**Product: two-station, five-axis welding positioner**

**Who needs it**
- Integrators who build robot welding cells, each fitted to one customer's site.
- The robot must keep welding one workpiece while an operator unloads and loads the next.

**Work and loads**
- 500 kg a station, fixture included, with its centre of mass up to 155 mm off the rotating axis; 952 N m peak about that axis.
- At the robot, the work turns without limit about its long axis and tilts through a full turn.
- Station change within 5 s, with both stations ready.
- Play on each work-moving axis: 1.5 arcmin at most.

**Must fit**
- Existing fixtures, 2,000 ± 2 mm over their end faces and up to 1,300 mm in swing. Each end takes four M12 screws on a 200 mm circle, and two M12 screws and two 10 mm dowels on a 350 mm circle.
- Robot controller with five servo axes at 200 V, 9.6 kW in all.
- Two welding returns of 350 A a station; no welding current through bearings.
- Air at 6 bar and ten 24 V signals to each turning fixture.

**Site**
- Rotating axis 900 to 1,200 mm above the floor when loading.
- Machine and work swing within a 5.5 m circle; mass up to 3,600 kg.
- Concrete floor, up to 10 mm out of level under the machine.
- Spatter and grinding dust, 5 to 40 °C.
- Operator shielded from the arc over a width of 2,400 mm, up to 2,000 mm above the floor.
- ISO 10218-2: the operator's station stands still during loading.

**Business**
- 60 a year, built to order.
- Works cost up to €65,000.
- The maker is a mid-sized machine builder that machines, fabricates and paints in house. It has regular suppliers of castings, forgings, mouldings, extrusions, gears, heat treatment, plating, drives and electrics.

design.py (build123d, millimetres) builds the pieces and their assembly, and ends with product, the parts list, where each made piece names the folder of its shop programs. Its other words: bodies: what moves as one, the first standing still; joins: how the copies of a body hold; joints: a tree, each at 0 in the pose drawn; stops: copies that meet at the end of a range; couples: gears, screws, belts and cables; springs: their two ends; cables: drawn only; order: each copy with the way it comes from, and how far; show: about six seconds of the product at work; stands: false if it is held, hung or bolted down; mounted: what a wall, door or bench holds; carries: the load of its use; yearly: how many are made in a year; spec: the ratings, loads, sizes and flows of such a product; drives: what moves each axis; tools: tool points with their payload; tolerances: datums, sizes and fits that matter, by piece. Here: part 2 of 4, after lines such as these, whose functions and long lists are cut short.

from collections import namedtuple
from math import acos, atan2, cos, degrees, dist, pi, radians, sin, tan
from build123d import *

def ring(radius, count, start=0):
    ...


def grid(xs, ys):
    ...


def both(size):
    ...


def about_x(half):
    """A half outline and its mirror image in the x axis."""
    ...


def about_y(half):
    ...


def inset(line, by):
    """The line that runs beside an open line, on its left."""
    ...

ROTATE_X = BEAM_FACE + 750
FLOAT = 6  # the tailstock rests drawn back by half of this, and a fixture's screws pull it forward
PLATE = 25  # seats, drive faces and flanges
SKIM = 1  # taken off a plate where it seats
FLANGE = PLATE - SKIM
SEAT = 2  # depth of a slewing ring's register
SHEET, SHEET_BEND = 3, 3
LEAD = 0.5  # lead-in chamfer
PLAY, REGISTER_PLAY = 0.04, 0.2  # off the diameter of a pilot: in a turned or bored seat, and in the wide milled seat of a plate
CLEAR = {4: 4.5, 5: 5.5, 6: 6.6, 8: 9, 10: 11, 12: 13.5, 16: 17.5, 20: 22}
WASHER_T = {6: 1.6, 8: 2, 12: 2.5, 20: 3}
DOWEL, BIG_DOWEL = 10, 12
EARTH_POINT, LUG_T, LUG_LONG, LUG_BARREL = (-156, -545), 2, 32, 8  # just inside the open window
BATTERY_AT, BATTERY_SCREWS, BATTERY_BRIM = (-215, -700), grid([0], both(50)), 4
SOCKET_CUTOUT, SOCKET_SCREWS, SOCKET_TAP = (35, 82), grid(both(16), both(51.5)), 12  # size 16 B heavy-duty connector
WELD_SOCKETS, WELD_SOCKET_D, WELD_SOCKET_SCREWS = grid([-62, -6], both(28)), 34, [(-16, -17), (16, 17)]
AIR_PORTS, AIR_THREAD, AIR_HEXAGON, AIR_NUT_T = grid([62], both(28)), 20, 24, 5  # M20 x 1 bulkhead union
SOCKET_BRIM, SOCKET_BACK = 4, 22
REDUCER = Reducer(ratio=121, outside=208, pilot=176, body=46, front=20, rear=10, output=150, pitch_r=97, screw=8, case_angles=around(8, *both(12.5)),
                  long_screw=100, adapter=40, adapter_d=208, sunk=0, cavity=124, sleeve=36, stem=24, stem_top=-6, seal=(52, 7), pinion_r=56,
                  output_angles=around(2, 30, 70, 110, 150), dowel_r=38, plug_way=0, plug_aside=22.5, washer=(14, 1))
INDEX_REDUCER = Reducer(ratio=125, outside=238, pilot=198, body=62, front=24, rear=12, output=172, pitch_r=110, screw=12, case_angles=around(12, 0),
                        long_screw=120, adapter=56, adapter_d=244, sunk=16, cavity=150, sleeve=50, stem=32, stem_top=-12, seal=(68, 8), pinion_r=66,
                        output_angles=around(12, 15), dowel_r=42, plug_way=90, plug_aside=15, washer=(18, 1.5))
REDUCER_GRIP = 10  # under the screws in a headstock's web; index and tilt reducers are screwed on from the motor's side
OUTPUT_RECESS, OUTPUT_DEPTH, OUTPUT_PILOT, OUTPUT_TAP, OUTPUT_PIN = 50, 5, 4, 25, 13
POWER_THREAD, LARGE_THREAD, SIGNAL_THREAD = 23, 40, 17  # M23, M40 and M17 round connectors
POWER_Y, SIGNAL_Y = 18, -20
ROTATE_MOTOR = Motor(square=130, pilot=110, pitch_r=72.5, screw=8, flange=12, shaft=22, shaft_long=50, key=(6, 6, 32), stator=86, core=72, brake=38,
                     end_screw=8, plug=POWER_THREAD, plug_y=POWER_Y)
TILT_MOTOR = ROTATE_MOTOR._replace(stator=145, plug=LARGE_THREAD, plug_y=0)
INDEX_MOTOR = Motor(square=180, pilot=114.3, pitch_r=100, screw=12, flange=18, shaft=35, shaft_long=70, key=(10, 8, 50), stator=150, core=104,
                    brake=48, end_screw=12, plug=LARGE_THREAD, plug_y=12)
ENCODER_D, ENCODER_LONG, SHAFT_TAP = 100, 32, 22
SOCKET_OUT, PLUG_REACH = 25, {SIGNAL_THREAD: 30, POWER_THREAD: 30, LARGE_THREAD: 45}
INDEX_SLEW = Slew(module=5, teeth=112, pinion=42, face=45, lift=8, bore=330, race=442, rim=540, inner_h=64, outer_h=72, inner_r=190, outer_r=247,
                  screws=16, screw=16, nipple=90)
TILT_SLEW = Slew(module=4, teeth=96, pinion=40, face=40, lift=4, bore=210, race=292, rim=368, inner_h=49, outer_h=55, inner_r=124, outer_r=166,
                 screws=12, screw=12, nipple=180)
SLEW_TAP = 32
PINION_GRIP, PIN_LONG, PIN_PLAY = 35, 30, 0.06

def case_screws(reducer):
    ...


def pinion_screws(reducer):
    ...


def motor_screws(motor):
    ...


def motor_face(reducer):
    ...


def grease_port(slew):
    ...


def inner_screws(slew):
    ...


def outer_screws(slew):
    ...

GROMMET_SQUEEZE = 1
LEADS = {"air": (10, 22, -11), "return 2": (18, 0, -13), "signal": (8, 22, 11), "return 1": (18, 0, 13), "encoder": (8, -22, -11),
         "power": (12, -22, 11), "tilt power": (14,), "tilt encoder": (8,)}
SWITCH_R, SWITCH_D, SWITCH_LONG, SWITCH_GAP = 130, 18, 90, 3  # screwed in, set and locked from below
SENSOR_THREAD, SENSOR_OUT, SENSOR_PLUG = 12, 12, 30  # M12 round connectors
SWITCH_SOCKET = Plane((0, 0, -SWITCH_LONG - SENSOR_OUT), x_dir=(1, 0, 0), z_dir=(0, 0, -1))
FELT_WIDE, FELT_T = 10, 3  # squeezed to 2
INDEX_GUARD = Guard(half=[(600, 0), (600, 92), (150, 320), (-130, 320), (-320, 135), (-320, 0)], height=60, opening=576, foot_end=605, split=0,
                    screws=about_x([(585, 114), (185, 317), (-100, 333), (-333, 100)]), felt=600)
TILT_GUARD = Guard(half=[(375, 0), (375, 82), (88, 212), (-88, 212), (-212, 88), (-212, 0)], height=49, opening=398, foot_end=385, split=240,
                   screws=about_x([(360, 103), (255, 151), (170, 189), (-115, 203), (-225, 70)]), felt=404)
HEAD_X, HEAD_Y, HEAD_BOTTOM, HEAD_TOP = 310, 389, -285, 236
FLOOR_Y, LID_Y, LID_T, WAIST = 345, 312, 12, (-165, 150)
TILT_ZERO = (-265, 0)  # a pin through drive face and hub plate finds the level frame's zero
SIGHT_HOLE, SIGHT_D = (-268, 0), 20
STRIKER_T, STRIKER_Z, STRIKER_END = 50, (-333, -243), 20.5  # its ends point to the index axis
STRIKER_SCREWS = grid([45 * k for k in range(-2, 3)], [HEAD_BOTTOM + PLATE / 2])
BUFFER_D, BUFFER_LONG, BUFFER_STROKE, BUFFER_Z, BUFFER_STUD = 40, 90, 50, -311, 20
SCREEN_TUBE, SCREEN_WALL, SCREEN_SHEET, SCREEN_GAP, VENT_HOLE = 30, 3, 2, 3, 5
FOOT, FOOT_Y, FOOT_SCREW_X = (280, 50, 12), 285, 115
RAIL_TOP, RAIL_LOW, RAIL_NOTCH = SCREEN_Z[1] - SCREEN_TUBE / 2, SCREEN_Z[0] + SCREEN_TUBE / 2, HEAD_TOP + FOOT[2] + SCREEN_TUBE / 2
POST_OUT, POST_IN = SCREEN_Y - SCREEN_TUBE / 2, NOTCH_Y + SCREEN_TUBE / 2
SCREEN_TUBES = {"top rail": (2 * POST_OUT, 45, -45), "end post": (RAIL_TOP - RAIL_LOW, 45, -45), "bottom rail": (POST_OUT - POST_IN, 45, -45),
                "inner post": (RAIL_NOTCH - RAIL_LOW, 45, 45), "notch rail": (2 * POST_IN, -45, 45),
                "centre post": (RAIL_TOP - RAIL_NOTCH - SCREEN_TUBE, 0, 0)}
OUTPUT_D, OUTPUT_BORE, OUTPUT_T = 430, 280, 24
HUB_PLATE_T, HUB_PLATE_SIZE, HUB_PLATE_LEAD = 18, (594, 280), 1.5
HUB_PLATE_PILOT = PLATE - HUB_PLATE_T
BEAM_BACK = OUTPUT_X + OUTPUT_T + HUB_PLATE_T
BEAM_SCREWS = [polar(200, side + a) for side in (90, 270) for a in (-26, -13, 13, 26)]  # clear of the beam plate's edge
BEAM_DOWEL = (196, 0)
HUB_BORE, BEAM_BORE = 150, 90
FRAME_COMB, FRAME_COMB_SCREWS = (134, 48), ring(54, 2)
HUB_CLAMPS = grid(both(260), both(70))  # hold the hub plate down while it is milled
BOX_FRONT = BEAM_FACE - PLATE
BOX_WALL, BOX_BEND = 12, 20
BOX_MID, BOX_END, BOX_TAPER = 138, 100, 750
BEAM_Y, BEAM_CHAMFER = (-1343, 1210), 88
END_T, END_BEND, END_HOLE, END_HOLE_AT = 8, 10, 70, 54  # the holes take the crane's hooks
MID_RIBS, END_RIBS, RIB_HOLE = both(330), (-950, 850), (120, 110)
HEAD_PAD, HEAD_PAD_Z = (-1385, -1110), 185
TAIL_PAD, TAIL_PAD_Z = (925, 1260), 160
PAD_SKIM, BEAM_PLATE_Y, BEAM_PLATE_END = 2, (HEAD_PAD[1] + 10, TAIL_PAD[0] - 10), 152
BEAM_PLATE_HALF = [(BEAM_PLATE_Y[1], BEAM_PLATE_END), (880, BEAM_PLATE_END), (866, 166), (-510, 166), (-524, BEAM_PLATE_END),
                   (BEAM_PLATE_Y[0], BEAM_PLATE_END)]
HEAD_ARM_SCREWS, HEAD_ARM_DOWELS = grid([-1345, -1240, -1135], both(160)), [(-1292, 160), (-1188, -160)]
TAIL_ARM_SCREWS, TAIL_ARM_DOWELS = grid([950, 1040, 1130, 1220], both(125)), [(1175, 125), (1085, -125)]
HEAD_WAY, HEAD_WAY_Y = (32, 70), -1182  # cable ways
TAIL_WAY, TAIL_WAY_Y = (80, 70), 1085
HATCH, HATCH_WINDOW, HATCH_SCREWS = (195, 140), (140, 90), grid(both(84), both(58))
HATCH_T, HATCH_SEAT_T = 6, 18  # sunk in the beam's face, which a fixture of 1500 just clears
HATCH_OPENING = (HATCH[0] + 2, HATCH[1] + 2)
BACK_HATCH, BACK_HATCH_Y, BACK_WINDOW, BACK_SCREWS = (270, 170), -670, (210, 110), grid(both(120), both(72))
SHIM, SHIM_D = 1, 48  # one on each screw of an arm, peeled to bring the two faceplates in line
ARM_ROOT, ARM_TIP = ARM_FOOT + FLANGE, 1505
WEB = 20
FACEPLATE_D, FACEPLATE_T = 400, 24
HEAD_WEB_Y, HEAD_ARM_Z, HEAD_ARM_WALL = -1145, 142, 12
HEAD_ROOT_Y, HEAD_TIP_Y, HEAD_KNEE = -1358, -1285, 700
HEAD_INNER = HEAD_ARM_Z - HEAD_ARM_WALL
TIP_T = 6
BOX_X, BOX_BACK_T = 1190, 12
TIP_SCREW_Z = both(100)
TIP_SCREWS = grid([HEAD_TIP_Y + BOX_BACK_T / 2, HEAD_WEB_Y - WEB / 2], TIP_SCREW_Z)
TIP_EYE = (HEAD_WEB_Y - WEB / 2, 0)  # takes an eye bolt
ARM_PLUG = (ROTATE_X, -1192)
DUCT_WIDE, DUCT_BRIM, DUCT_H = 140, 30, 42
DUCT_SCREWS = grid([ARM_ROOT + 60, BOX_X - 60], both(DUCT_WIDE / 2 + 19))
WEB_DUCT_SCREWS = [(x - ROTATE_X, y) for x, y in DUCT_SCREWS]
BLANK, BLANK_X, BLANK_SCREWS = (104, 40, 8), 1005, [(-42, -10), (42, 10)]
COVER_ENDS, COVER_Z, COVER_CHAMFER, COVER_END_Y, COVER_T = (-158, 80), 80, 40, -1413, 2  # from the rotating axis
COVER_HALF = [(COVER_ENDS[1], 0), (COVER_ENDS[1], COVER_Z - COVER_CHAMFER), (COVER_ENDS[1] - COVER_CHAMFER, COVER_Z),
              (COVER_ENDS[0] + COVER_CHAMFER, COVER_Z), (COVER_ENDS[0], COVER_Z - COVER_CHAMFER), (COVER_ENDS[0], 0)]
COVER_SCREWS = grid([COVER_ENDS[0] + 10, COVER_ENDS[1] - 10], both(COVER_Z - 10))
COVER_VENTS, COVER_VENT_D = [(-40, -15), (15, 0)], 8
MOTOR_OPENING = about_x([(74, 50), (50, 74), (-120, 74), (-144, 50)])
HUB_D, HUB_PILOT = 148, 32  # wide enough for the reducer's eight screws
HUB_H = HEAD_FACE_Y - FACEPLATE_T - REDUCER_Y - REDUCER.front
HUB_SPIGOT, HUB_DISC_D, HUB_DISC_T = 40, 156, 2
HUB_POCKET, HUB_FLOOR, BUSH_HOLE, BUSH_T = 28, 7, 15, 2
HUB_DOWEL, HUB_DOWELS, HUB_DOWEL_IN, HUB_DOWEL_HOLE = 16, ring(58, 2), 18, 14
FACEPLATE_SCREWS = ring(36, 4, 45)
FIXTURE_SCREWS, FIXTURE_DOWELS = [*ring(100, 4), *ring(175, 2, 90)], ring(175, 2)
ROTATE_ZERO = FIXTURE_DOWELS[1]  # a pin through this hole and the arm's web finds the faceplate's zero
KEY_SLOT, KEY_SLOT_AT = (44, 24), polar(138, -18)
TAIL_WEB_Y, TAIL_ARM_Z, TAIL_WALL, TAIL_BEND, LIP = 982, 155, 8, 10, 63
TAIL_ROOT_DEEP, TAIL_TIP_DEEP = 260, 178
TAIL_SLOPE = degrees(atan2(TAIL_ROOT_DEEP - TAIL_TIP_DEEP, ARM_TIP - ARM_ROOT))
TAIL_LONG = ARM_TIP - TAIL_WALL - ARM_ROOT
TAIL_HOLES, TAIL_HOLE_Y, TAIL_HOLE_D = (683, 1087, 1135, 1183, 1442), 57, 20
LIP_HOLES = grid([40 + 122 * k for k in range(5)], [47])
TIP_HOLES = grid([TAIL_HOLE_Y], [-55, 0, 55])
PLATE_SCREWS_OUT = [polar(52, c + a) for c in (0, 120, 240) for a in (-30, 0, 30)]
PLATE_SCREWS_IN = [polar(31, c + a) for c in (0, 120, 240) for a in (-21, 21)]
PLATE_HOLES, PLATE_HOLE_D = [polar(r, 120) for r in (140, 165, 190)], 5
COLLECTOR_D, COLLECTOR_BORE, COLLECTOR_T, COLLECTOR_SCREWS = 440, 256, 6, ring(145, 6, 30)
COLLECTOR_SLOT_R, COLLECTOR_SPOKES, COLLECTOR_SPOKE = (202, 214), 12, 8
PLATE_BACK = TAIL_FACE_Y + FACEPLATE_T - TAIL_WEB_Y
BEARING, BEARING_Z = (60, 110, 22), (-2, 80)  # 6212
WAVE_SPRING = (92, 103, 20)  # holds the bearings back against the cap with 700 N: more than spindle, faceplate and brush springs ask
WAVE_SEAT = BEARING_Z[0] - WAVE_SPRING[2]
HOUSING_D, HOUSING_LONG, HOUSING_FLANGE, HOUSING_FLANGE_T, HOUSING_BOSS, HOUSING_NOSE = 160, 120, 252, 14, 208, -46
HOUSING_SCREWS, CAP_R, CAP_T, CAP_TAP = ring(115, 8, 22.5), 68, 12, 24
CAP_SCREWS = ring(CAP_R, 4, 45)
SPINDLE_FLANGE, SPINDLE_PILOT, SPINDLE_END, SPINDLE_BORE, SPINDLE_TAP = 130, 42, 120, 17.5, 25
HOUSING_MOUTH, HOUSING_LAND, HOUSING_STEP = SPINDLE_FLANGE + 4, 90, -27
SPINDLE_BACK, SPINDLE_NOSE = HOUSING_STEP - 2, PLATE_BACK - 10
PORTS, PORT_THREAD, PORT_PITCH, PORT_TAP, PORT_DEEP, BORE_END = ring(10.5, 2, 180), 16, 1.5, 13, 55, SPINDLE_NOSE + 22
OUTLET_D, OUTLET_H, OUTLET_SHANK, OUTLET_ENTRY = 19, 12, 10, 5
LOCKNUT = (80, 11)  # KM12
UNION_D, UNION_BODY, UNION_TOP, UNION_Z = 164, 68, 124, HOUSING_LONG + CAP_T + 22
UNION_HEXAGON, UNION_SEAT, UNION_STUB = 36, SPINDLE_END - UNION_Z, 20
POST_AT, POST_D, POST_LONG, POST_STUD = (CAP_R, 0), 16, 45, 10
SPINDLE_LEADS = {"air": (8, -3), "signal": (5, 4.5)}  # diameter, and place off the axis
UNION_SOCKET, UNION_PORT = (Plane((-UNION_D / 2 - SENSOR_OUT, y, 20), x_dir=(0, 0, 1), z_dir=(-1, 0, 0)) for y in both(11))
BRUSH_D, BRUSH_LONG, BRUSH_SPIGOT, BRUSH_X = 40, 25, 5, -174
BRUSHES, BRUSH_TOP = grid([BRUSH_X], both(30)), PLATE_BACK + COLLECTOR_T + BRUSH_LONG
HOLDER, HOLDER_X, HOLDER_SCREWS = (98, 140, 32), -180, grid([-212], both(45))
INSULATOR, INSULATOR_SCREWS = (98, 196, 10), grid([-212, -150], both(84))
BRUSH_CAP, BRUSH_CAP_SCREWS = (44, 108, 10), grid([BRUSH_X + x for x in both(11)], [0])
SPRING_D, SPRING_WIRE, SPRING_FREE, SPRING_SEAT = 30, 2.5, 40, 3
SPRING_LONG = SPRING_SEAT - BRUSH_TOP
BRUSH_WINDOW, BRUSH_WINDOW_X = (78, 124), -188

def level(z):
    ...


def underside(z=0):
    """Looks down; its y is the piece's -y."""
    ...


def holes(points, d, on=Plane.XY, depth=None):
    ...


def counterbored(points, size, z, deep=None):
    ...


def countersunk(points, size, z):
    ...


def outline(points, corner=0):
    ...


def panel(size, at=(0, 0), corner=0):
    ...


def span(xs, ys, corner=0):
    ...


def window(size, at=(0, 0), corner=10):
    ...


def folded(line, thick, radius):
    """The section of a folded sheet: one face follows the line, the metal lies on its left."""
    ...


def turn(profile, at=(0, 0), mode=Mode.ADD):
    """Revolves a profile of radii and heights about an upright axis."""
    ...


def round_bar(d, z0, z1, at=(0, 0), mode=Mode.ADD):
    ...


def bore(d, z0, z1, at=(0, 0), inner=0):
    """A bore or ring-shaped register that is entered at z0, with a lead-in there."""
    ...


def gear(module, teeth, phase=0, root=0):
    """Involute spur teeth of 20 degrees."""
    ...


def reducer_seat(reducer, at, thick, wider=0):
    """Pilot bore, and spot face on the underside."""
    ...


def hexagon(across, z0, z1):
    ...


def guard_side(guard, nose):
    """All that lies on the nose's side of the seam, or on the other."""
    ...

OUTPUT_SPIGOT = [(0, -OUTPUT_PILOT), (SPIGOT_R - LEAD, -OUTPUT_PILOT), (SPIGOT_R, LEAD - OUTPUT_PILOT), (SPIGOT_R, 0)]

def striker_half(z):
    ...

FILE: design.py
def make_striker():
    with BuildPart() as part:
        extrude(Plane.XZ.offset(-STRIKER_Z[1]) * outline(about_y([(striker_half(z), z) for z in (0, STRIKER_T)])), STRIKER_Z[1] - STRIKER_Z[0])
        counterbored(STRIKER_SCREWS, 12, STRIKER_T)
    return part.part


# ================================================================ screen

def screen_tube(name):
    long, start, end = SCREEN_TUBES[name]
    h, a, b = SCREEN_TUBE, tan(radians(start)), tan(radians(end))
    with BuildPart() as part:
        with BuildSketch(Plane.YZ.offset(-h)):
            RectangleRounded(h, h, 2 * SCREEN_WALL)
            RectangleRounded(h - 2 * SCREEN_WALL, h - 2 * SCREEN_WALL, SCREEN_WALL, mode=Mode.SUBTRACT)
        extrude(amount=long + 2 * h)
        extrude(outline([(-a * h, -h), (long - b * h, -h), (long + b * h, h), (a * h, h)]), h, both=True, mode=Mode.INTERSECT)
        holes([(long / 2, 0)], VENT_HOLE, level(h / 2), 2 * SCREEN_WALL)  # vent for welding
    return part.part


def make_screen_top_rail():
    return screen_tube("top rail")


def make_screen_end_post():
    return screen_tube("end post")


def make_screen_bottom_rail():
    return screen_tube("bottom rail")


def make_screen_inner_post():
    return screen_tube("inner post")


def make_screen_notch_rail():
    return screen_tube("notch rail")


def make_screen_centre_post():
    return screen_tube("centre post")


def make_screen_sheet():
    """Reaches in to the head, past the screen's foot, and ends above the side cover, which can still come off."""
    over = SCREEN_TUBE / 2 - SCREEN_WALL
    foot, lid_side = FOOT_Y - FOOT[1] / 2 - SCREEN_GAP, LID_Y + SCREEN_GAP
    lid_top, cover_top = HEAD_TOP + SCREEN_GAP, WAIST[1] + 3 + SCREEN_GAP
    with BuildPart() as part:
        extrude(outline([(0.1, lid_top), (foot, lid_top), (foot, RAIL_NOTCH - over), (lid_side, RAIL_NOTCH - over), (lid_side, cover_top),
                         (POST_IN - over, cover_top), (POST_IN - over, RAIL_LOW - over),
                         (POST_OUT + over, RAIL_LOW - over), (POST_OUT + over, RAIL_TOP + over), (0.1, RAIL_TOP + over)]), SCREEN_SHEET)
    return part.part


def make_screen_foot():
    with BuildPart() as part:
        extrude(panel(FOOT, corner=5), FOOT[2])
        holes(grid(both(FOOT_SCREW_X), [0]), CLEAR[10])
    return part.part


# ================================================================ beam: x along it, z toward the work

def box_half(y):
    """Half the outer width of the beam's box."""
    return BOX_END + (BOX_MID - BOX_END) * max(1 - abs(y) / BOX_TAPER, 0)


def make_beam_plate():
    with BuildPart() as part:
        with BuildSketch() as plan:
            Polygon(*about_x(BEAM_PLATE_HALF), align=None)
            fillet(plan.vertices().filter_by(lambda v: BEAM_PLATE_Y[0] + 1 < v.X < BEAM_PLATE_Y[1] - 1), 6)
        extrude(amount=PLATE)
        window(HATCH_OPENING, corner=9)
    return part.part


def make_headstock_pad():
    with BuildPart() as part:
        extrude(span((HEAD_PAD[0], BEAM_PLATE_Y[0]), both(HEAD_PAD_Z), 6), PLATE - PAD_SKIM)
        window(HEAD_WAY, (HEAD_WAY_Y, 0), 12)
        holes(HEAD_ARM_SCREWS, CLEAR[16])
        holes(HEAD_ARM_DOWELS, BIG_DOWEL)
    return part.part


def make_tailstock_pad():
    with BuildPart() as part:
        with BuildSketch() as plan:
            add(span((BEAM_PLATE_Y[1], TAIL_PAD[1]), both(BEAM_PLATE_END)))
            fillet(plan.vertices().group_by(Axis.X)[-1], 6)
        extrude(amount=PLATE - PAD_SKIM)
        window(TAIL_WAY, (TAIL_WAY_Y, 0), 20)
        holes(TAIL_ARM_SCREWS, CLEAR[16])
        holes(TAIL_ARM_DOWELS, BIG_DOWEL)
    return part.part


def make_beam_side():
    (y0, y1), deep, c = BEAM_Y, BOX_FRONT - BEAM_BACK, BEAM_CHAMFER
    with BuildPart() as part:
        extrude(folded([(y, box_half(y)) for y in (y1, BOX_TAPER, 0, -BOX_TAPER, y0)], BOX_WALL, BOX_BEND), deep)
        with BuildSketch(Plane.XZ) as side:
            Polygon((y0 + c, 0), (y1 - c, 0), (y1, c), (y1, deep), (y0, deep), (y0, c), align=None)
            fillet(side.vertices().filter_by(lambda v: abs(v.Y - c) < 1), END_BEND + END_T)
        extrude(amount=2 * BOX_MID, both=True, mode=Mode.INTERSECT)
    return part.part


def make_beam_far_side():
    with BuildPart() as part:
        add(mirror(make_beam_side(), Plane.XZ, mode=Mode.PRIVATE))
    return part.part


def make_beam_back():
    cut = BEAM_CHAMFER + END_T * sin(radians(45))
    with BuildPart() as part:
        extrude(outline(about_x([(y, box_half(y) - BOX_WALL - 0.1) for y in (BEAM_Y[1] - cut, BOX_TAPER, 0, -BOX_TAPER, BEAM_Y[0] + cut)])), BOX_WALL)
        holes([(0, 0)], BEAM_BORE)
        holes(FRAME_COMB_SCREWS, 8)
        window(BACK_WINDOW, (BACK_HATCH_Y, 0), 20)
        holes([(BACK_HATCH_Y + x, y) for x, y in BACK_SCREWS], 6)
    return part.part


def make_beam_end():
    c = BEAM_CHAMFER
    with BuildPart() as part:
        extrude(Plane.XZ * folded([(-c, 0), (0, c), (0, BOX_FRONT - BEAM_BACK)], END_T, END_BEND), BOX_END - BOX_WALL, both=True)
        holes([(END_HOLE_AT, 0)], END_HOLE, Plane((-c, 0, 0), x_dir=(1, 0, 1), z_dir=(1, 0, -1)), 2 * END_T)
    return part.part


def diaphragm(y):
    with BuildPart() as part:
        extrude(span(both(box_half(abs(y) + BOX_WALL / 2) - BOX_WALL - 0.1), (BOX_WALL, BOX_FRONT - BEAM_BACK)), BOX_WALL)
        window(RIB_HOLE, (0, (BOX_FRONT - BEAM_BACK + BOX_WALL) / 2), 25)
    return part.part


def make_middle_diaphragm():
    return diaphragm(MID_RIBS[1])


def make_end_diaphragm():
    return diaphragm(END_RIBS[1])


def make_hub_plate():
    r = (OUTPUT_BORE - REGISTER_PLAY) / 2
    with BuildPart() as part:
        with BuildSketch():
            Circle(OUTPUT_D / 2)
            RectangleRounded(*HUB_PLATE_SIZE, 10)
        extrude(amount=PLATE)
        turn([(r - HUB_PLATE_LEAD, 0), (OUTPUT_D / 2 + 2, 0), (OUTPUT_D / 2 + 2, HUB_PLATE_PILOT), (r, HUB_PLATE_PILOT), (r, HUB_PLATE_LEAD)],
             mode=Mode.SUBTRACT)
        holes([TILT_ZERO], DOWEL)
        holes(HUB_CLAMPS, 8)
        holes([(0, 0)], HUB_BORE)
        holes(BEAM_SCREWS, CLEAR[16])
        holes([BEAM_DOWEL], BIG_DOWEL)
    return part.part


def make_front_hatch():
    with BuildPart() as part:
        extrude(panel(HATCH, corner=8), HATCH_T)
        countersunk(HATCH_SCREWS, 6, HATCH_T)
    return part.part


def make_hatch_seat():
    with BuildPart() as part:
        extrude(panel([size - 0.4 for size in HATCH_OPENING], corner=9), HATCH_SEAT_T)
        window(HATCH_WINDOW, corner=15)
        holes(HATCH_SCREWS, 6)
    return part.part


def make_back_hatch():
    with BuildPart() as part:
        extrude(panel(BACK_HATCH, corner=8), SHEET)
        holes(BACK_SCREWS, CLEAR[6])
    return part.part


# ================================================================ headstock

def make_headstock_flange():
    with BuildPart() as part:
        extrude(span(HEAD_PAD, both(HEAD_PAD_Z), 5), FLANGE)
        window((44, 40), (HEAD_PAD[0], 0), 6)
        window(HEAD_WAY, (HEAD_WAY_Y, 0), 12)
        holes(HEAD_ARM_SCREWS, 16)
        holes(HEAD_ARM_DOWELS, BIG_DOWEL)
    return part.part


def make_headstock_web():
    """About the rotating axis, with the faceplate on its +z side."""
    with BuildPart() as part:
        extrude(span((ARM_ROOT - ROTATE_X, ARM_TIP - TIP_T - ROTATE_X), both(HEAD_INNER)), WEB)
        reducer_seat(REDUCER, (0, 0), WEB)
        counterbored(case_screws(REDUCER), REDUCER.screw, WEB, WEB - SKIM - REDUCER_GRIP)
        holes([ROTATE_ZERO], DOWEL)
        holes(WEB_DUCT_SCREWS, 6)
        holes([(0, WEB / 2)], 8, Plane.YZ.offset(ARM_TIP - TIP_T - ROTATE_X), 18)
        holes(grid(TIP_SCREW_Z, [WEB / 2]), 6, Plane.YZ.offset(ARM_TIP - TIP_T - ROTATE_X), 14)
    return part.part


def make_headstock_side():
    with BuildPart() as part:
        extrude(outline([(ARM_ROOT, HEAD_ROOT_Y), (HEAD_KNEE, HEAD_ROOT_Y), (ARM_TIP - TIP_T, HEAD_TIP_Y), (ARM_TIP - TIP_T, HEAD_WEB_Y),
                         (ARM_ROOT, HEAD_WEB_Y)]), HEAD_ARM_WALL)
    return part.part


def make_headstock_plug_side():
    with BuildPart() as part:
        add(make_headstock_side())
        holes([ARM_PLUG], 12)
    return part.part


def make_drive_box_wall():
    with BuildPart() as part:
        extrude(span((HEAD_TIP_Y + BOX_BACK_T, HEAD_WEB_Y - WEB), both(HEAD_INNER)), HEAD_ARM_WALL)
        window((2 * (DUCT_H - SHEET), 90), (HEAD_WEB_Y - WEB, 0))
    return part.part


def make_drive_box_back():
    with BuildPart() as part:
        extrude(span((BOX_X - ROTATE_X, ARM_TIP - TIP_T - ROTATE_X), both(HEAD_INNER)), BOX_BACK_T)
        extrude(outline(MOTOR_OPENING, 6), BOX_BACK_T, mode=Mode.SUBTRACT)
        holes(COVER_SCREWS, 6)
        holes(grid(TIP_SCREW_Z, [BOX_BACK_T / 2]), 6, Plane.YZ.offset(ARM_TIP - TIP_T - ROTATE_X), 14)
    return part.part


def make_tip_cover():
    with BuildPart() as part:
        extrude(span((HEAD_TIP_Y - 2, HEAD_WEB_Y), both(HEAD_ARM_Z), 3), TIP_T)
        holes(TIP_SCREWS, CLEAR[6])
        holes([TIP_EYE], CLEAR[8])
    return part.part


def make_cable_duct():
    hat = about_y([(DUCT_WIDE / 2 + DUCT_BRIM, SHEET), (DUCT_WIDE / 2, SHEET), (DUCT_WIDE / 2, DUCT_H)])
    with BuildPart() as part:
        extrude(Plane.YZ.offset(ARM_ROOT + 10) * folded(hat, SHEET, SHEET_BEND), BOX_X - ARM_ROOT - 20)
        holes(DUCT_SCREWS, CLEAR[6])
        window((62, 24), (BLANK_X, 0), 4)  # for a fixture's connector
        holes([(BLANK_X + x, y) for x, y in BLANK_SCREWS], CLEAR[5])
    return part.part


def make_blanking_plate():
    with BuildPart() as part:
        extrude(panel(BLANK, corner=6), BLANK[2])
        holes(BLANK_SCREWS, CLEAR[5])
    return part.part


def make_motor_cover_foot():
    with BuildPart() as part:
        extrude(span((COVER_ENDS[0] - 2, COVER_ENDS[1] + 2), both(COVER_Z + 2), 10), COVER_T)
        extrude(outline(about_x(inset(COVER_HALF, COVER_T)[1:-1]), COVER_T), COVER_T, mode=Mode.SUBTRACT)
        holes(COVER_SCREWS, CLEAR[6])
    return part.part


def make_motor_cover_wall():
    """One of two like halves that are welded into a closed wall."""
    with BuildPart() as part:
        extrude(folded(COVER_HALF, COVER_T, COVER_T), HEAD_TIP_Y - COVER_END_Y - 2 * COVER_T)
    return part.part


def make_motor_cover_cap():
    with BuildPart() as part:
        extrude(outline(about_x(COVER_HALF[1:-1]), 2 * COVER_T), COVER_T)
        holes(COVER_VENTS, COVER_VENT_D)
    return part.part


HUB_SPIGOT_R, HUB_PILOT_R, HUB_TOP = (HUB_SPIGOT - PLAY) / 2, (HUB_PILOT - PLAY) / 2, HUB_H + FACEPLATE_T - LEAD
HUB_PROFILE = [(0, 1 - OUTPUT_PILOT), (HUB_SPIGOT_R - LEAD, 1 - OUTPUT_PILOT), (HUB_SPIGOT_R, 1 + LEAD - OUTPUT_PILOT), (HUB_SPIGOT_R, HUB_DISC_T),
               (HUB_D / 2 - LEAD, HUB_DISC_T), (HUB_D / 2, HUB_DISC_T + LEAD), (HUB_D / 2, HUB_H - LEAD), (HUB_D / 2 - LEAD, HUB_H),
               (HUB_PILOT_R, HUB_H), (HUB_PILOT_R, HUB_TOP - LEAD), (HUB_PILOT_R - LEAD, HUB_TOP), (0, HUB_TOP)]


def make_faceplate_hub():
    with BuildPart() as part:
        turn(HUB_PROFILE)
        holes(pinion_screws(REDUCER), BUSH_HOLE)
        holes(pinion_screws(REDUCER), HUB_POCKET, level(HUB_H), HUB_H - HUB_FLOOR)
        holes(FACEPLATE_SCREWS, 12)
        holes(HUB_DOWELS, HUB_DOWEL)
    return part.part


def make_hub_insulator():
    with BuildPart() as part:
        turn([*OUTPUT_SPIGOT, (HUB_DISC_D / 2, 0), (HUB_DISC_D / 2, HUB_DISC_T), (0, HUB_DISC_T)])
        holes([(0, 0)], HUB_SPIGOT)
        holes(pinion_screws(REDUCER), BUSH_HOLE)
    return part.part


def faceplate(pilot):
    r, t = FACEPLATE_D / 2, FACEPLATE_T
    with BuildPart() as part:
        turn([(0, 0), (r - 1, 0), (r, 1), (r, t - 1), (r - 1, t), (0, t)])
        bore(pilot, 0, t)
        holes(FIXTURE_SCREWS, 12)
        holes(FIXTURE_DOWELS, DOWEL)
    return part.part


def make_headstock_faceplate():
    with BuildPart() as part:
        add(faceplate(HUB_PILOT))
        counterbored(FACEPLATE_SCREWS, 12, FACEPLATE_T)
        holes(HUB_DOWELS, HUB_DOWEL, depth=HUB_DOWEL_HOLE)
        window(KEY_SLOT, KEY_SLOT_AT, 7)
    return part.part


# ================================================================ tailstock

def make_tailstock_flange():
    with BuildPart() as part:
        extrude(span(TAIL_PAD, both(TAIL_PAD_Z), 5), FLANGE)
        window(TAIL_WAY, (TAIL_WAY_Y, 0), 20)
        holes([(TAIL_WAY_Y + x, y) for x, y in FRAME_COMB_SCREWS], 8)
        holes(TAIL_ARM_SCREWS, 16)
        holes(TAIL_ARM_DOWELS, BIG_DOWEL)
    return part.part


def make_tailstock_web():
    """About the rotating axis, with the faceplate on its -z side."""
    with BuildPart() as part:
        extrude(span((ARM_ROOT - ROTATE_X, ARM_TIP - TAIL_WALL - ROTATE_X), both(TAIL_ARM_Z - TAIL_WALL)), WEB)
        round_bar(HOUSING_FLANGE + 4, 0, SKIM, mode=Mode.SUBTRACT)
        bore(HOUSING_D, SKIM, WEB)
        holes(HOUSING_SCREWS, 10)
        window(BRUSH_WINDOW, (BRUSH_WINDOW_X, 0), 20)
        holes(INSULATOR_SCREWS, 6)
    return part.part


def make_tailstock_side():
    """From the root along x; the outer face lies on z = 0 and the lip is turned toward -z."""
    a, leg = radians(TAIL_SLOPE), 30
    along, out = Vector(cos(a), -sin(a), 0), Vector(sin(a), cos(a), 0)
    start = Vector(0, TAIL_ROOT_DEEP - leg / cos(a), 0)
    run = (TAIL_LONG - leg * sin(a)) / cos(a)
    end = start + along * run
    with BuildPart() as part:
        extrude(outline([(0, 0), (TAIL_LONG, 0), (TAIL_LONG, end.Y - leg), (end.X, end.Y), (0, start.Y)]), -TAIL_WALL)
        extrude(Plane(start, x_dir=out, z_dir=along) * folded([(leg, -LIP), (leg, 0), (0, 0)], TAIL_WALL, TAIL_BEND), run)
        holes([(x - ARM_ROOT, TAIL_HOLE_Y) for x in TAIL_HOLES], TAIL_HOLE_D)
        holes(LIP_HOLES, 8, Plane(start + out * leg, x_dir=along, z_dir=out), TAIL_WALL + 1)
    return part.part


def make_tailstock_far_side():
    with BuildPart() as part:
        add(mirror(make_tailstock_side(), Plane.XY, mode=Mode.PRIVATE))
    return part.part


def make_tailstock_tip():
    with BuildPart() as part:
        extrude(span((0, TAIL_TIP_DEEP), both(TAIL_ARM_Z), 6), TAIL_WALL)
        holes(TIP_HOLES, 20)
    return part.part


HOUSING_PROFILE = [(HOUSING_MOUTH / 2, HOUSING_NOSE), (HOUSING_BOSS / 2 - 2, HOUSING_NOSE), (HOUSING_BOSS / 2, HOUSING_NOSE + 2),
                   (HOUSING_BOSS / 2, SKIM - HOUSING_FLANGE_T), (HOUSING_FLANGE / 2 - 1, SKIM - HOUSING_FLANGE_T),
                   (HOUSING_FLANGE / 2, SKIM - HOUSING_FLANGE_T + 1), (HOUSING_FLANGE / 2, SKIM - LEAD), (HOUSING_FLANGE / 2 - LEAD, SKIM),
                   ((HOUSING_D - REGISTER_PLAY) / 2, SKIM), ((HOUSING_D - REGISTER_PLAY) / 2, HOUSING_LONG - 1),
                   ((HOUSING_D - REGISTER_PLAY) / 2 - 1, HOUSING_LONG), (BEARING[1] / 2 + 1, HOUSING_LONG), (BEARING[1] / 2, HOUSING_LONG - 2),
                   (BEARING[1] / 2, BEARING_Z[0] - FLOAT), (WAVE_SPRING[1] / 2 + 0.5, BEARING_Z[0] - FLOAT), (WAVE_SPRING[1] / 2 + 0.5, WAVE_SEAT),
                   (HOUSING_LAND / 2, WAVE_SEAT), (HOUSING_LAND / 2, HOUSING_STEP), (HOUSING_MOUTH / 2, HOUSING_STEP)]


def make_bearing_housing():
    with BuildPart() as part:
        turn(HOUSING_PROFILE)
        holes(HOUSING_SCREWS, CLEAR[10])
        holes(CAP_SCREWS, 8, level(HOUSING_LONG), CAP_TAP)
    return part.part


SPINDLE_THREAD = (BEARING_Z[1] + BEARING[2] - 1, SPINDLE_END)  # M60 x 2

SPINDLE_PROFILE = [(0, SPINDLE_NOSE), ((SPINDLE_PILOT - PLAY) / 2 - LEAD, SPINDLE_NOSE), ((SPINDLE_PILOT - PLAY) / 2, SPINDLE_NOSE + LEAD),
                   ((SPINDLE_PILOT - PLAY) / 2, PLATE_BACK), (SPINDLE_FLANGE / 2 - LEAD, PLATE_BACK), (SPINDLE_FLANGE / 2, PLATE_BACK + LEAD),
                   (SPINDLE_FLANGE / 2, SPINDLE_BACK - 1), (SPINDLE_FLANGE / 2 - 1, SPINDLE_BACK), (36, SPINDLE_BACK), (36, BEARING_Z[0]),
                   (BEARING[0] / 2, BEARING_Z[0]), (BEARING[0] / 2, SPINDLE_END - 1.5), (BEARING[0] / 2 - 1.5, SPINDLE_END),
                   (SPINDLE_BORE / 2, SPINDLE_END), (SPINDLE_BORE / 2, BORE_END), (0, BORE_END)]


def make_tailstock_spindle():
    with BuildPart() as part:
        turn(SPINDLE_PROFILE)
        holes(PLATE_SCREWS_OUT, 10, level(PLATE_BACK), 17)
        holes(PLATE_SCREWS_IN, 8, level(PLATE_BACK), 15)
        holes([(0, 0)], 20, level(SPINDLE_END), SPINDLE_TAP)
        holes(PORTS, PORT_THREAD - PORT_PITCH, level(SPINDLE_NOSE), PORT_DEEP)
        holes(PORTS, PORT_THREAD, level(SPINDLE_NOSE), PORT_TAP)
    return part.part


SPACER_LONG = BEARING_Z[1] - BEARING_Z[0] - BEARING[2]
SPACER_PROFILE = [(30.6, 0), (35.5, 0), (36, LEAD), (36, SPACER_LONG - LEAD), (35.5, SPACER_LONG), (30.6, SPACER_LONG), (30.1, SPACER_LONG - LEAD),
                  (30.1, LEAD)]


def make_bearing_spacer():
    with BuildPart() as part:
        turn(SPACER_PROFILE)
    return part.part


CAP_REACH = HOUSING_LONG - BEARING_Z[1] - BEARING[2]
CAP_PROFILE = [(49, -CAP_REACH), (BEARING[1] / 2 - 0.55, -CAP_REACH), (BEARING[1] / 2 - 0.05, LEAD - CAP_REACH), (BEARING[1] / 2 - 0.05, 0),
               (HOUSING_D / 2 - 1.5, 0), (HOUSING_D / 2 - 1, LEAD), (HOUSING_D / 2 - 1, CAP_T - LEAD), (HOUSING_D / 2 - 1.5, CAP_T), (25, CAP_T),
               (25, 2), (49, 2)]


def make_bearing_cap():
    with BuildPart() as part:
        turn(CAP_PROFILE)
        holes(CAP_SCREWS, CLEAR[8])
        holes([POST_AT], 8)
    return part.part


def make_tailstock_faceplate():
    with BuildPart() as part:
        add(faceplate(SPINDLE_PILOT))
        counterbored(PLATE_SCREWS_OUT, 10, FACEPLATE_T)
        counterbored(PLATE_SCREWS_IN, 8, FACEPLATE_T)
        holes(COLLECTOR_SCREWS, 6)
        holes(PLATE_HOLES, PLATE_HOLE_D)
    return part.part


def make_collector_ring():
    with BuildPart() as part:
        round_bar(COLLECTOR_D, 0, COLLECTOR_T)
        holes([(0, 0)], COLLECTOR_BORE)
        with BuildSketch():
            Circle(COLLECTOR_SLOT_R[1])
            Circle(COLLECTOR_SLOT_R[0], mode=Mode.SUBTRACT)
            with PolarLocations(COLLECTOR_SLOT_R[0], COLLECTOR_SPOKES):
                Rectangle(COLLECTOR_D - COLLECTOR_BORE, COLLECTOR_SPOKE, mode=Mode.SUBTRACT)
        extrude(amount=COLLECTOR_T, mode=Mode.SUBTRACT)
        countersunk(COLLECTOR_SCREWS, 6, COLLECTOR_T)
    return part.part


def make_brush_holder():
    with BuildPart() as part:
        extrude(panel(HOLDER, (HOLDER_X, 0), 12), HOLDER[2])
        for at in BRUSHES:
            bore(BRUSH_D + 0.2, HOLDER[2], 0, at)
        holes(HOLDER_SCREWS, 8, level(HOLDER[2]), 16)
        holes(BRUSH_CAP_SCREWS, 6, level(HOLDER[2]), 23)
    return part.part


def make_brush_insulator():
    with BuildPart() as part:
        extrude(panel(INSULATOR, (HOLDER_X, 0), 8), INSULATOR[2])
        holes(BRUSHES, BRUSH_D + 1)
        holes(HOLDER_SCREWS, CLEAR[8])
        holes([*INSULATOR_SCREWS, *BRUSH_CAP_SCREWS], CLEAR[6])
    return part.part


def make_brush_cap():
    with BuildPart() as part:
        extrude(panel(BRUSH_CAP, (BRUSH_X, 0), 12), BRUSH_CAP[2])
        holes(BRUSHES, SPRING_D + 1, depth=SPRING_SEAT)
        holes(BRUSHES, 20)
        holes(BRUSH_CAP_SCREWS, CLEAR[6])
    return part.part


def make_brush_spring():
    with BuildPart() as part:
        round_bar(SPRING_D, 0, SPRING_LONG)
        holes([(0, 0)], SPRING_D - 2 * SPRING_WIRE)
    return part.part


# ================================================================ bought units

def slew_inner(s):
    r, mid = (s.race - REGISTER_PLAY) / 2, s.inner_h / 2 + 4
    with BuildPart() as part:
        turn([(s.bore / 2, 0), (r - 1, 0), (r, 1), (r, mid - 6), (r + 6, mid), (r, mid + 6), (r, s.inner_h), (s.bore / 2, s.inner_h)])
        counterbored(inner_screws(s), s.screw, s.inner_h)
        holes([grease_port(s)], 4, depth=12)
    return part.part


def slew_outer(s, phase):
    r, mid, foot = s.race / 2 + 0.05, s.inner_h / 2 + 4, SEAT + s.lift
    with BuildPart() as part:
        extrude(level(foot) * gear(s.module, s.teeth, phase), s.face)
        round_bar(s.rim - REGISTER_PLAY, foot + s.face, s.outer_h)
        turn([(0, 0), (r, 0), (r, mid - 6), (r + 6, mid), (r, mid + 6), (r, s.outer_h), (0, s.outer_h)], mode=Mode.SUBTRACT)
        holes(outer_screws(s), s.screw, level(s.outer_h), SLEW_TAP)
    return part.part


def make_index_bearing_inner_ring():
    return slew_inner(INDEX_SLEW)


def make_index_bearing_geared_ring():
    return slew_outer(INDEX_SLEW, 0)


def make_tilt_bearing_inner_ring():
    return slew_inner(TILT_SLEW)


def make_tilt_bearing_geared_ring():
    return slew_outer(TILT_SLEW, 0.5)


def o_ring_z(r):
    return -r.body - r.rear / 2 - 0.5


def reducer_case(r):
    p, out, inner, rear, z = (r.pilot - PLAY) / 2, r.outside / 2, r.output / 2 + 0.05, -r.body - r.rear, o_ring_z(r)
    front = (r.pilot - REGISTER_PLAY) / 2
    with BuildPart() as part:
        turn([(inner, rear), (p - 1, rear), (p, rear + 1), (p, z - 2), (p - 2.4, z - 2), (p - 2.4, z + 2), (p, z + 2), (p, -r.body), (out, -r.body),
              (out, 0), (front, 0), (front, r.front - 4), (front - 1, r.front - 3), (inner, r.front - 3), (inner, -15), (inner + 5, -20),
              (inner, -25)])
        holes(case_screws(r), CLEAR[r.screw])
    return part.part


def reducer_output(r):
    out, rear, step = r.output / 2, -r.body - r.rear + 2, -26 if r is REDUCER else -38
    with BuildPart() as part:
        turn([(r.sleeve / 2 + 1, rear), (out, rear), (out, -25), (out + 5, -20), (out, -15), (out, r.front), (0, r.front), (0, 4),
              (r.stem / 2 + 0.5, 4), (r.stem / 2 + 0.5, step), (r.sleeve / 2 + 1, step)])
        bore(OUTPUT_RECESS, r.front, r.front - OUTPUT_DEPTH)
        holes(pinion_screws(r), 12, level(r.front), OUTPUT_TAP)
        holes([(r.dowel_r, 0)], DOWEL, level(r.front), OUTPUT_PIN + 1)
    return part.part


def key_z(m):
    """The middle of the key, from the motor's face."""
    return m.shaft_long - 3 - m.key[2] / 2


def key_floor(m):
    return m.shaft / 2 - m.key[1] / 2 - (0.5 if m.shaft < 30 else 1)  # DIN 6885


def input_gear(r, m):
    face = motor_face(r)
    end = face + m.shaft_long
    with BuildPart() as part:
        turn([(m.shaft / 2 + LEAD, face + 6), (r.sleeve / 2, face + 6), (r.sleeve / 2, end + 4), (r.sleeve / 2 - 1, end + 6), (r.stem / 2, end + 6),
              (r.stem / 2, r.stem_top), (CLEAR[m.end_screw] / 2, r.stem_top), (CLEAR[m.end_screw] / 2, end), (m.shaft / 2, end),
              (m.shaft / 2, face + 6 + LEAD)])
        extrude(level(face) * span((0, key_floor(m) + m.key[1] + 0.2), both(m.key[0] / 2)), m.shaft_long, mode=Mode.SUBTRACT)
    return part.part


def make_reducer_case():
    return reducer_case(REDUCER)


def make_reducer_output():
    return reducer_output(REDUCER)


def make_reducer_input_gear():
    return input_gear(REDUCER, ROTATE_MOTOR)


def make_index_reducer_case():
    return reducer_case(INDEX_REDUCER)


def make_index_reducer_output():
    return reducer_output(INDEX_REDUCER)


def make_index_reducer_input_gear():
    return input_gear(INDEX_REDUCER, INDEX_MOTOR)


def octagon(across, cut):
    h = across / 2
    return outline(about_x([(h, h - cut), (h - cut, h), (cut - h, h), (-h, h - cut)]))


def power_socket(m):
    """The end face of the motor's power socket, looking outward."""
    return Plane((-m.square / 2 - SOCKET_OUT, m.plug_y, m.plug / 2 + 8 - m.stator), x_dir=(0, 0, 1), z_dir=(-1, 0, 0))


def signal_socket(m):
    return Plane((-m.square / 2 - SOCKET_OUT, SIGNAL_Y, -m.stator - m.brake - ENCODER_LONG / 2), x_dir=(0, 0, 1), z_dir=(-1, 0, 0))


def round_socket(on, d, long):
    """A threaded socket with its keyed insert."""
    with BuildSketch(on) as sketch:
        Circle(d / 2)
    extrude(sketch.sketch, -long)
    extrude(on * outline(about_x([(d / 4, d / 8), (d / 8, d / 4), (-d / 4, d / 4)])), -8, mode=Mode.SUBTRACT)


def motor_stator(m):
    with BuildPart() as part:
        extrude(octagon(m.square, 9), -m.flange)
        extrude(level(-m.flange) * octagon(m.square, m.square * 0.31), m.flange - m.stator)
        turn([(0, 0), ((m.pilot - PLAY) / 2, 0), ((m.pilot - PLAY) / 2, 4), ((m.pilot - PLAY) / 2 - 1, 5), (0, 5)])
        round_socket(power_socket(m), m.plug, SOCKET_OUT + 8)
        round_bar(m.core + 1, -m.flange - 2, 10 - m.stator, mode=Mode.SUBTRACT)
        holes([(0, 0)], m.shaft + 0.06)
        holes(motor_screws(m), CLEAR[m.screw])
    return part.part


def motor_rotor(m):
    with BuildPart() as part:
        r = m.shaft / 2
        turn([(0, -m.stator - m.brake - 12), (r, -m.stator - m.brake - 12), (r, 10.1 - m.stator), (m.core / 2, 10.1 - m.stator),
              (m.core / 2, -m.flange - 2.1), (r, -m.flange - 2.1), (r, m.shaft_long - 1), (r - 1, m.shaft_long), (0, m.shaft_long)])
        with BuildSketch(Plane.YZ.offset(key_floor(m))), Locations((0, key_z(m))):
            SlotOverall(m.key[2], m.key[0] - 0.03, rotation=90)  # P9
        extrude(amount=r, mode=Mode.SUBTRACT)
        holes([(0, 0)], m.end_screw, level(m.shaft_long), SHAFT_TAP)
    return part.part


def motor_brake(m):
    with BuildPart() as part:
        extrude(level(-m.stator) * octagon(m.square - 4, m.square * 0.3), -m.brake)
        holes([(0, 0)], m.shaft + 1, level(-m.stator), m.brake)
    return part.part


def motor_encoder(m):
    top, r = -m.stator - m.brake, ENCODER_D / 2
    with BuildPart() as part:
        turn([(0, top - ENCODER_LONG), (r - 3, top - ENCODER_LONG), (r, top - ENCODER_LONG + 3), (r, top), (m.shaft / 2 + 0.5, top),
              (m.shaft / 2 + 0.5, top - 13), (0, top - 13)])
        round_socket(signal_socket(m), SIGNAL_THREAD, m.square / 2 + SOCKET_OUT - 35)
    return part.part


def make_index_motor_stator():
    return motor_stator(INDEX_MOTOR)


def make_index_motor_rotor():
    return motor_rotor(INDEX_MOTOR)


def make_index_motor_brake():
    return motor_brake(INDEX_MOTOR)


def make_index_motor_encoder():
    return motor_encoder(INDEX_MOTOR)


def make_tilt_motor_stator():
    return motor_stator(TILT_MOTOR)


def make_tilt_motor_rotor():
    return motor_rotor(TILT_MOTOR)


def make_tilt_motor_brake():
    return motor_brake(TILT_MOTOR)


def make_tilt_motor_encoder():
    return motor_encoder(TILT_MOTOR)


def make_rotate_motor_stator():
    return motor_stator(ROTATE_MOTOR)


def make_rotate_motor_rotor():
    return motor_rotor(ROTATE_MOTOR)


def make_rotate_motor_brake():
    return motor_brake(ROTATE_MOTOR)


def make_rotate_motor_encoder():
    return motor_encoder(ROTATE_MOTOR)


def angled_plug(thread):
    """The lead leaves along +x."""
    reach = PLUG_REACH[thread]
    with BuildPart() as part:
        round_bar(thread + 5, -10, reach + thread / 2)
        round_bar(thread, -10, 0, mode=Mode.SUBTRACT)
        with BuildSketch(Plane.YZ), Locations((0, reach)):
            Circle(thread / 2 - 1)
        extrude(amount=reach)
    return part.part


def make_large_power_plug():
    return angled_plug(LARGE_THREAD)


def make_power_plug():
    return angled_plug(POWER_THREAD)


def make_encoder_plug():
    return angled_plug(SIGNAL_THREAD)


def make_sensor_plug():
    """The lead leaves along +z."""
    with BuildPart() as part:
        turn([(SENSOR_THREAD / 2, -10), (7.5, -10), (7.5, SENSOR_PLUG - 10), (5, SENSOR_PLUG), (0, SENSOR_PLUG), (0, 0), (SENSOR_THREAD / 2, 0)])
    return part.part


def parallel_key(m):
    with BuildPart() as part:
        with BuildSketch(Plane.YZ):
            SlotOverall(m.key[2], m.key[0], rotation=90)
        extrude(amount=m.key[1])
    return part.part


def make_pinion_diamond_pin():
    """Its upper half is relieved, so that it only sets the angle."""
    with BuildPart() as part:
        r, head = DOWEL / 2, (DOWEL - PIN_PLAY) / 2
        turn([(0, 0), (r - 1, 0), (r, 1), (r, OUTPUT_PIN - 0.5), (head, OUTPUT_PIN - 0.5), (head, PIN_LONG - 1), (head - 1, PIN_LONG), (0, PIN_LONG)])
        for side in both(1):
            extrude(level(OUTPUT_PIN - 0.5) * outline([(side * 4, 0), (0, 8), (side * DOWEL, 8), (side * DOWEL, -8), (0, -8)]), PIN_LONG,
                    mode=Mode.SUBTRACT)
    return part.part


def make_wide_washer():  # ISO 7093, M8
    return washer(8, 24, WASHER_T[8])


def make_insulator_washer():  # ISO 7093, M6
    return washer(6, 18, WASHER_T[6])


def make_motor_key():
    return parallel_key(ROTATE_MOTOR)


def make_index_motor_key():
    return parallel_key(INDEX_MOTOR)


def lip_seal(r):
    (d, h), lip = r.seal, r.sleeve / 2
    with BuildPart() as part:
        turn([(lip + 2, 0), (d / 2, 0), (d / 2, h), (d / 2 - 2, h), (d / 2 - 2, 2), (lip + 3, 2), (lip + 2, h - 1), (lip, h - 2), (lip, h - 3)])
    return part.part


def make_shaft_seal():
    return lip_seal(REDUCER)


def make_index_shaft_seal():
    return lip_seal(INDEX_REDUCER)


def o_ring(r):
    with BuildPart() as part:
        Torus(r.pilot / 2 - 1, 1.5)
    return part.part


def make_reducer_o_ring():
    return o_ring(REDUCER)


def make_index_o_ring():
    return o_ring(INDEX_REDUCER)


def dust_seal(guard):
    with BuildPart() as part:
        round_bar(guard.felt + 2 * FELT_WIDE, 0, FELT_T)
        holes([(0, 0)], guard.felt)
    return part.part


def make_index_dust_seal():
    """One half; the guard and its nose each carry one."""
    with BuildPart() as part:
        add(dust_seal(INDEX_GUARD))
        extrude(guard_side(INDEX_GUARD, nose=False), FELT_T, mode=Mode.INTERSECT)
    return part.part


def make_tilt_dust_seal():
    return dust_seal(TILT_GUARD)


def make_grease_nipple():  # DIN 71412 A, M6
    with BuildPart() as part:
        with BuildSketch():
            RegularPolygon(3.5, 6, major_radius=False)
        extrude(amount=3)
        turn([(0, -6), (3, -6), (3, 3), (2.2, 4), (3.25, 6), (2, 8), (0, 8)])
    return part.part


def make_sealing_washer():  # DIN 7603 A
    return washer(ROTATE_MOTOR.end_screw, *REDUCER.washer)


def make_index_sealing_washer():  # DIN 7603 A
    return washer(INDEX_MOTOR.end_screw, *INDEX_REDUCER.washer)


def make_stop_buffer():
    r, guide = BUFFER_D / 2, BUFFER_LONG - BUFFER_STROKE
    with BuildPart() as part:
        turn([(0, -BUFFER_STUD), (5, -BUFFER_STUD), (5, 0), (r, 0), (r, guide), (r - 3, guide), (r - 3, BUFFER_LONG - 2), (r - 10, BUFFER_LONG),
              (0, BUFFER_LONG)])
    return part.part


def make_station_switch():
    with BuildPart() as part:
        round_bar(SWITCH_D, -SWITCH_LONG, 0)
        round_socket(SWITCH_SOCKET, SENSOR_THREAD, SENSOR_OUT)
    return part.part


def make_switch_nut():
    with BuildPart() as part:
        with BuildSketch():
            RegularPolygon(12, 6, major_radius=False)
            Circle(SWITCH_D / 2, mode=Mode.SUBTRACT)
        extrude(amount=4)
    return part.part


def make_encoder_battery_box():
    with BuildPart() as part:
        extrude(panel((60, 120), corner=6), BATTERY_BRIM)
        extrude(panel((60, 80), corner=6), 36)
        holes(BATTERY_SCREWS, CLEAR[6])
    return part.part


def make_heavy_socket():
    with BuildPart() as part:
        extrude(panel((43, 113), corner=4), SOCKET_BRIM)
        extrude(panel((43, 93), corner=4), 28)
        for end in both(1):  # a locking lever, swung open
            extrude(Plane.YZ * outline([(end * y, z) for y, z in ((18, 8), (46, 8), (72, 30), (72, 40), (60, 40), (42, 20), (18, 20))], 2), 28.5,
                    both=True)
            extrude(level(SOCKET_BRIM) * panel((43, 14), (0, end * 53.5)), 40, mode=Mode.SUBTRACT)
        extrude(panel([size - 2 for size in SOCKET_CUTOUT], corner=3), -SOCKET_BACK)
        extrude(level(12) * outline([(-17, -40), (17, -40), (17, 34), (11, 40), (-17, 40)]), 16, mode=Mode.SUBTRACT)
        holes(SOCKET_SCREWS, CLEAR[4])
    return part.part


def make_signal_socket():
    return make_heavy_socket()


def make_welding_socket():
    with BuildPart() as part:
        extrude(panel((42, 44), corner=5), SOCKET_BRIM)
        round_bar(WELD_SOCKET_D, -SOCKET_BACK, 22)
        round_bar(13, 0, 22, mode=Mode.SUBTRACT)
        holes(WELD_SOCKET_SCREWS, CLEAR[4])
    return part.part


def make_air_fitting():
    with BuildPart() as part:
        hexagon(AIR_HEXAGON, 0, 6)
        round_bar(AIR_THREAD, -SOCKET_BACK, 20)
        holes([(0, 0)], 7)
        for end in (-SOCKET_BACK, 20):
            holes([(0, 0)], LEADS["air"][0], level(end), 18)
    return part.part


def make_air_fitting_nut():
    with BuildPart() as part:
        hexagon(AIR_HEXAGON, 0, AIR_NUT_T)
        holes([(0, 0)], AIR_THREAD)
    return part.part


def make_air_coupling():
    with BuildPart() as part:
        round_bar(OUTLET_D, 0, OUTLET_H)
        round_bar(PORT_THREAD, -OUTLET_SHANK, 0)
        holes([(0, 0)], 5.5)
        holes([(0, 0)], SPINDLE_LEADS["air"][0], level(OUTLET_H), 14)
        holes([(0, 0)], SPINDLE_LEADS["air"][0], underside(-OUTLET_SHANK), OUTLET_ENTRY)
    return part.part


def make_fixture_socket():
    with BuildPart() as part:
        round_bar(OUTLET_D, 0, SOCKET_BRIM)
        round_bar(PORT_THREAD, -OUTLET_SHANK, OUTLET_H)
        turn([(4, 3), (SENSOR_THREAD / 2, 3), (SENSOR_THREAD / 2, OUTLET_H), (4, OUTLET_H)], mode=Mode.SUBTRACT)
        extrude(level(3) * panel((2, 1.5), (4, 0)), OUTLET_H, mode=Mode.SUBTRACT)
        holes([(0, 0)], SPINDLE_LEADS["signal"][0], underside(-OUTLET_SHANK), OUTLET_ENTRY)
    return part.part


def make_hoist_ring():
    with BuildPart() as part:
        turn([(0, -20), (8, -20), (8, 0), (20, 0), (20, 30), (0, 30)])
        with BuildSketch(level(30)):
            RegularPolygon(11, 6, major_radius=False)
        extrude(amount=9)
        with BuildSketch(level(10)) as bail, Locations((0, 42)):
            SlotOverall(104, 56, rotation=90)
            SlotOverall(78, 30, rotation=90, mode=Mode.SUBTRACT)
        extrude(amount=13)
    return part.part


def make_way_grommet():
    with BuildPart() as part:
        extrude(panel([size + GROMMET_SQUEEZE for size in HEAD_WAY], corner=12), FLANGE)
        holes([(0, POWER_Y)], LEADS["power"][0])
        holes([(0, SIGNAL_Y)], LEADS["encoder"][0])
    return part.part


def make_insulating_bush():
    with BuildPart() as part:
        round_bar(HUB_POCKET - 0.5, 0, BUSH_T)
        round_bar(BUSH_HOLE - 0.5, 1 - HUB_FLOOR, 0)
        holes([(0, 0)], 12.5)
    return part.part


def make_torque_post():
    with BuildPart() as part:
        turn([(0, -POST_STUD), (4, -POST_STUD), (4, 0), (POST_D / 2, 0), (POST_D / 2, POST_LONG - 2), (POST_D / 2 - 2, POST_LONG), (0, POST_LONG)])
        hexagon(POST_D + 1, 0, 8)
    return part.part


def make_wave_spring():
    inside, outside, long = WAVE_SPRING
    with BuildPart() as part:
        round_bar(outside, 0, long)
        holes([(0, 0)], inside)
    return part.part


def make_earth_lug():
    with BuildPart() as part:
        with BuildSketch():
            Circle(8)
            Rectangle(LUG_LONG - 10, LUG_BARREL, align=(Align.MIN, Align.CENTER))
        extrude(amount=LUG_T)
        with BuildSketch(Plane.YZ.offset(LUG_LONG)), Locations((0, LUG_BARREL / 2 + 0.1)):
            Circle(LUG_BARREL / 2)
        extrude(amount=-16)
        holes([(0, 0)], 8.4)
    return part.part


def make_arm_shim():
    return washer(16, SHIM_D, SHIM)


def make_sight_plug():
    with BuildPart() as part:
        r = SIGHT_D / 2
        turn([(0, -8), (r - 1, -8), (r + 0.8, -SHEET - 1), (r + 0.8, -SHEET), (r, -SHEET), (r, 0), (r + 3, 0), (r + 2, 3), (0, 3)])
    return part.part


def make_spindle_bearing_inner_ring():
    d, _, w = BEARING
    with BuildPart() as part:
        turn([(d / 2 + 1.5, 0), (38, 0), (38, 7), (35, w / 2), (38, w - 7), (38, w), (d / 2 + 1.5, w), (d / 2, w - 1.5), (d / 2, 1.5)])
    return part.part


def make_spindle_bearing_outer_ring():
    _, d, w = BEARING
    with BuildPart() as part:
        turn([(38.05, 1), (48, 1), (48, 0), (d / 2 - 1.5, 0), (d / 2, 1.5), (d / 2, w - 1.5), (d / 2 - 1.5, w), (48, w), (48, w - 1), (38.05, w - 1),
              (38.05, w - 7), (35.05, w / 2), (38.05, 7)])
    return part.part


def make_locknut():
    with BuildPart() as part:
        turn([(BEARING[0] / 2, 0), (36.5, 0), (LOCKNUT[0] / 2, 2), (LOCKNUT[0] / 2, LOCKNUT[1]), (BEARING[0] / 2, LOCKNUT[1])])
        with PolarLocations(LOCKNUT[0] / 2, 4):
            Box(6, 7, 3 * LOCKNUT[1], mode=Mode.SUBTRACT)
    return part.part


def make_rotary_union_stator():
    r, lid = UNION_D / 2, UNION_BODY + 8
    with BuildPart() as part:
        turn([(22.05, 0), (r, 0), (r, UNION_BODY), (r + 5, UNION_BODY), (r + 5, lid), (48, lid), (48, UNION_TOP - 8), (44, UNION_TOP - 4),
              (0, UNION_TOP - 4), (0, 90.1), (35.05, 90.1), (35.05, 19.9), (22.05, 19.9)])
        extrude(level(UNION_TOP - 4) * panel((62, 54), corner=6), 4)
        for at in ring(r, 4, 45):  # tie rods' bosses
            round_bar(18, 10, lid, at)
        for at in ring(r - 12, 6, 30):  # the lid's screws
            round_bar(13, lid, lid + 8, at)
        holes([POST_AT], POST_D + 1, depth=POST_LONG - 13)
        with BuildSketch(Plane.YZ.offset(-40)), Locations((0, UNION_TOP - 24)):
            Circle(14)
        extrude(amount=-42)
        round_socket(UNION_SOCKET, SENSOR_THREAD, SENSOR_OUT + 3)
        with BuildSketch(UNION_PORT):
            Circle(8)
        extrude(amount=-SENSOR_OUT - 3)
        holes([(0, 0)], LEADS["air"][0], UNION_PORT, SENSOR_OUT)
    return part.part


def make_rotary_union_rotor():
    with BuildPart() as part:
        end = UNION_SEAT - UNION_STUB
        turn([(0, end), (9, end), (10, end + 1), (10, -2), (22, -2), (22, 20), (35, 20), (35, 90), (0, 90)])
        hexagon(UNION_HEXAGON, UNION_SEAT, -2)
        holes([(0, 0)], 14)
    return part.part


def make_earth_brush():
    with BuildPart() as part:
        turn([(0, 0), (BRUSH_D / 2 - 1, 0), (BRUSH_D / 2, 1), (BRUSH_D / 2, BRUSH_LONG), (12, BRUSH_LONG), (12, BRUSH_LONG + BRUSH_SPIGOT),
              (0, BRUSH_LONG + BRUSH_SPIGOT)])
    return part.part
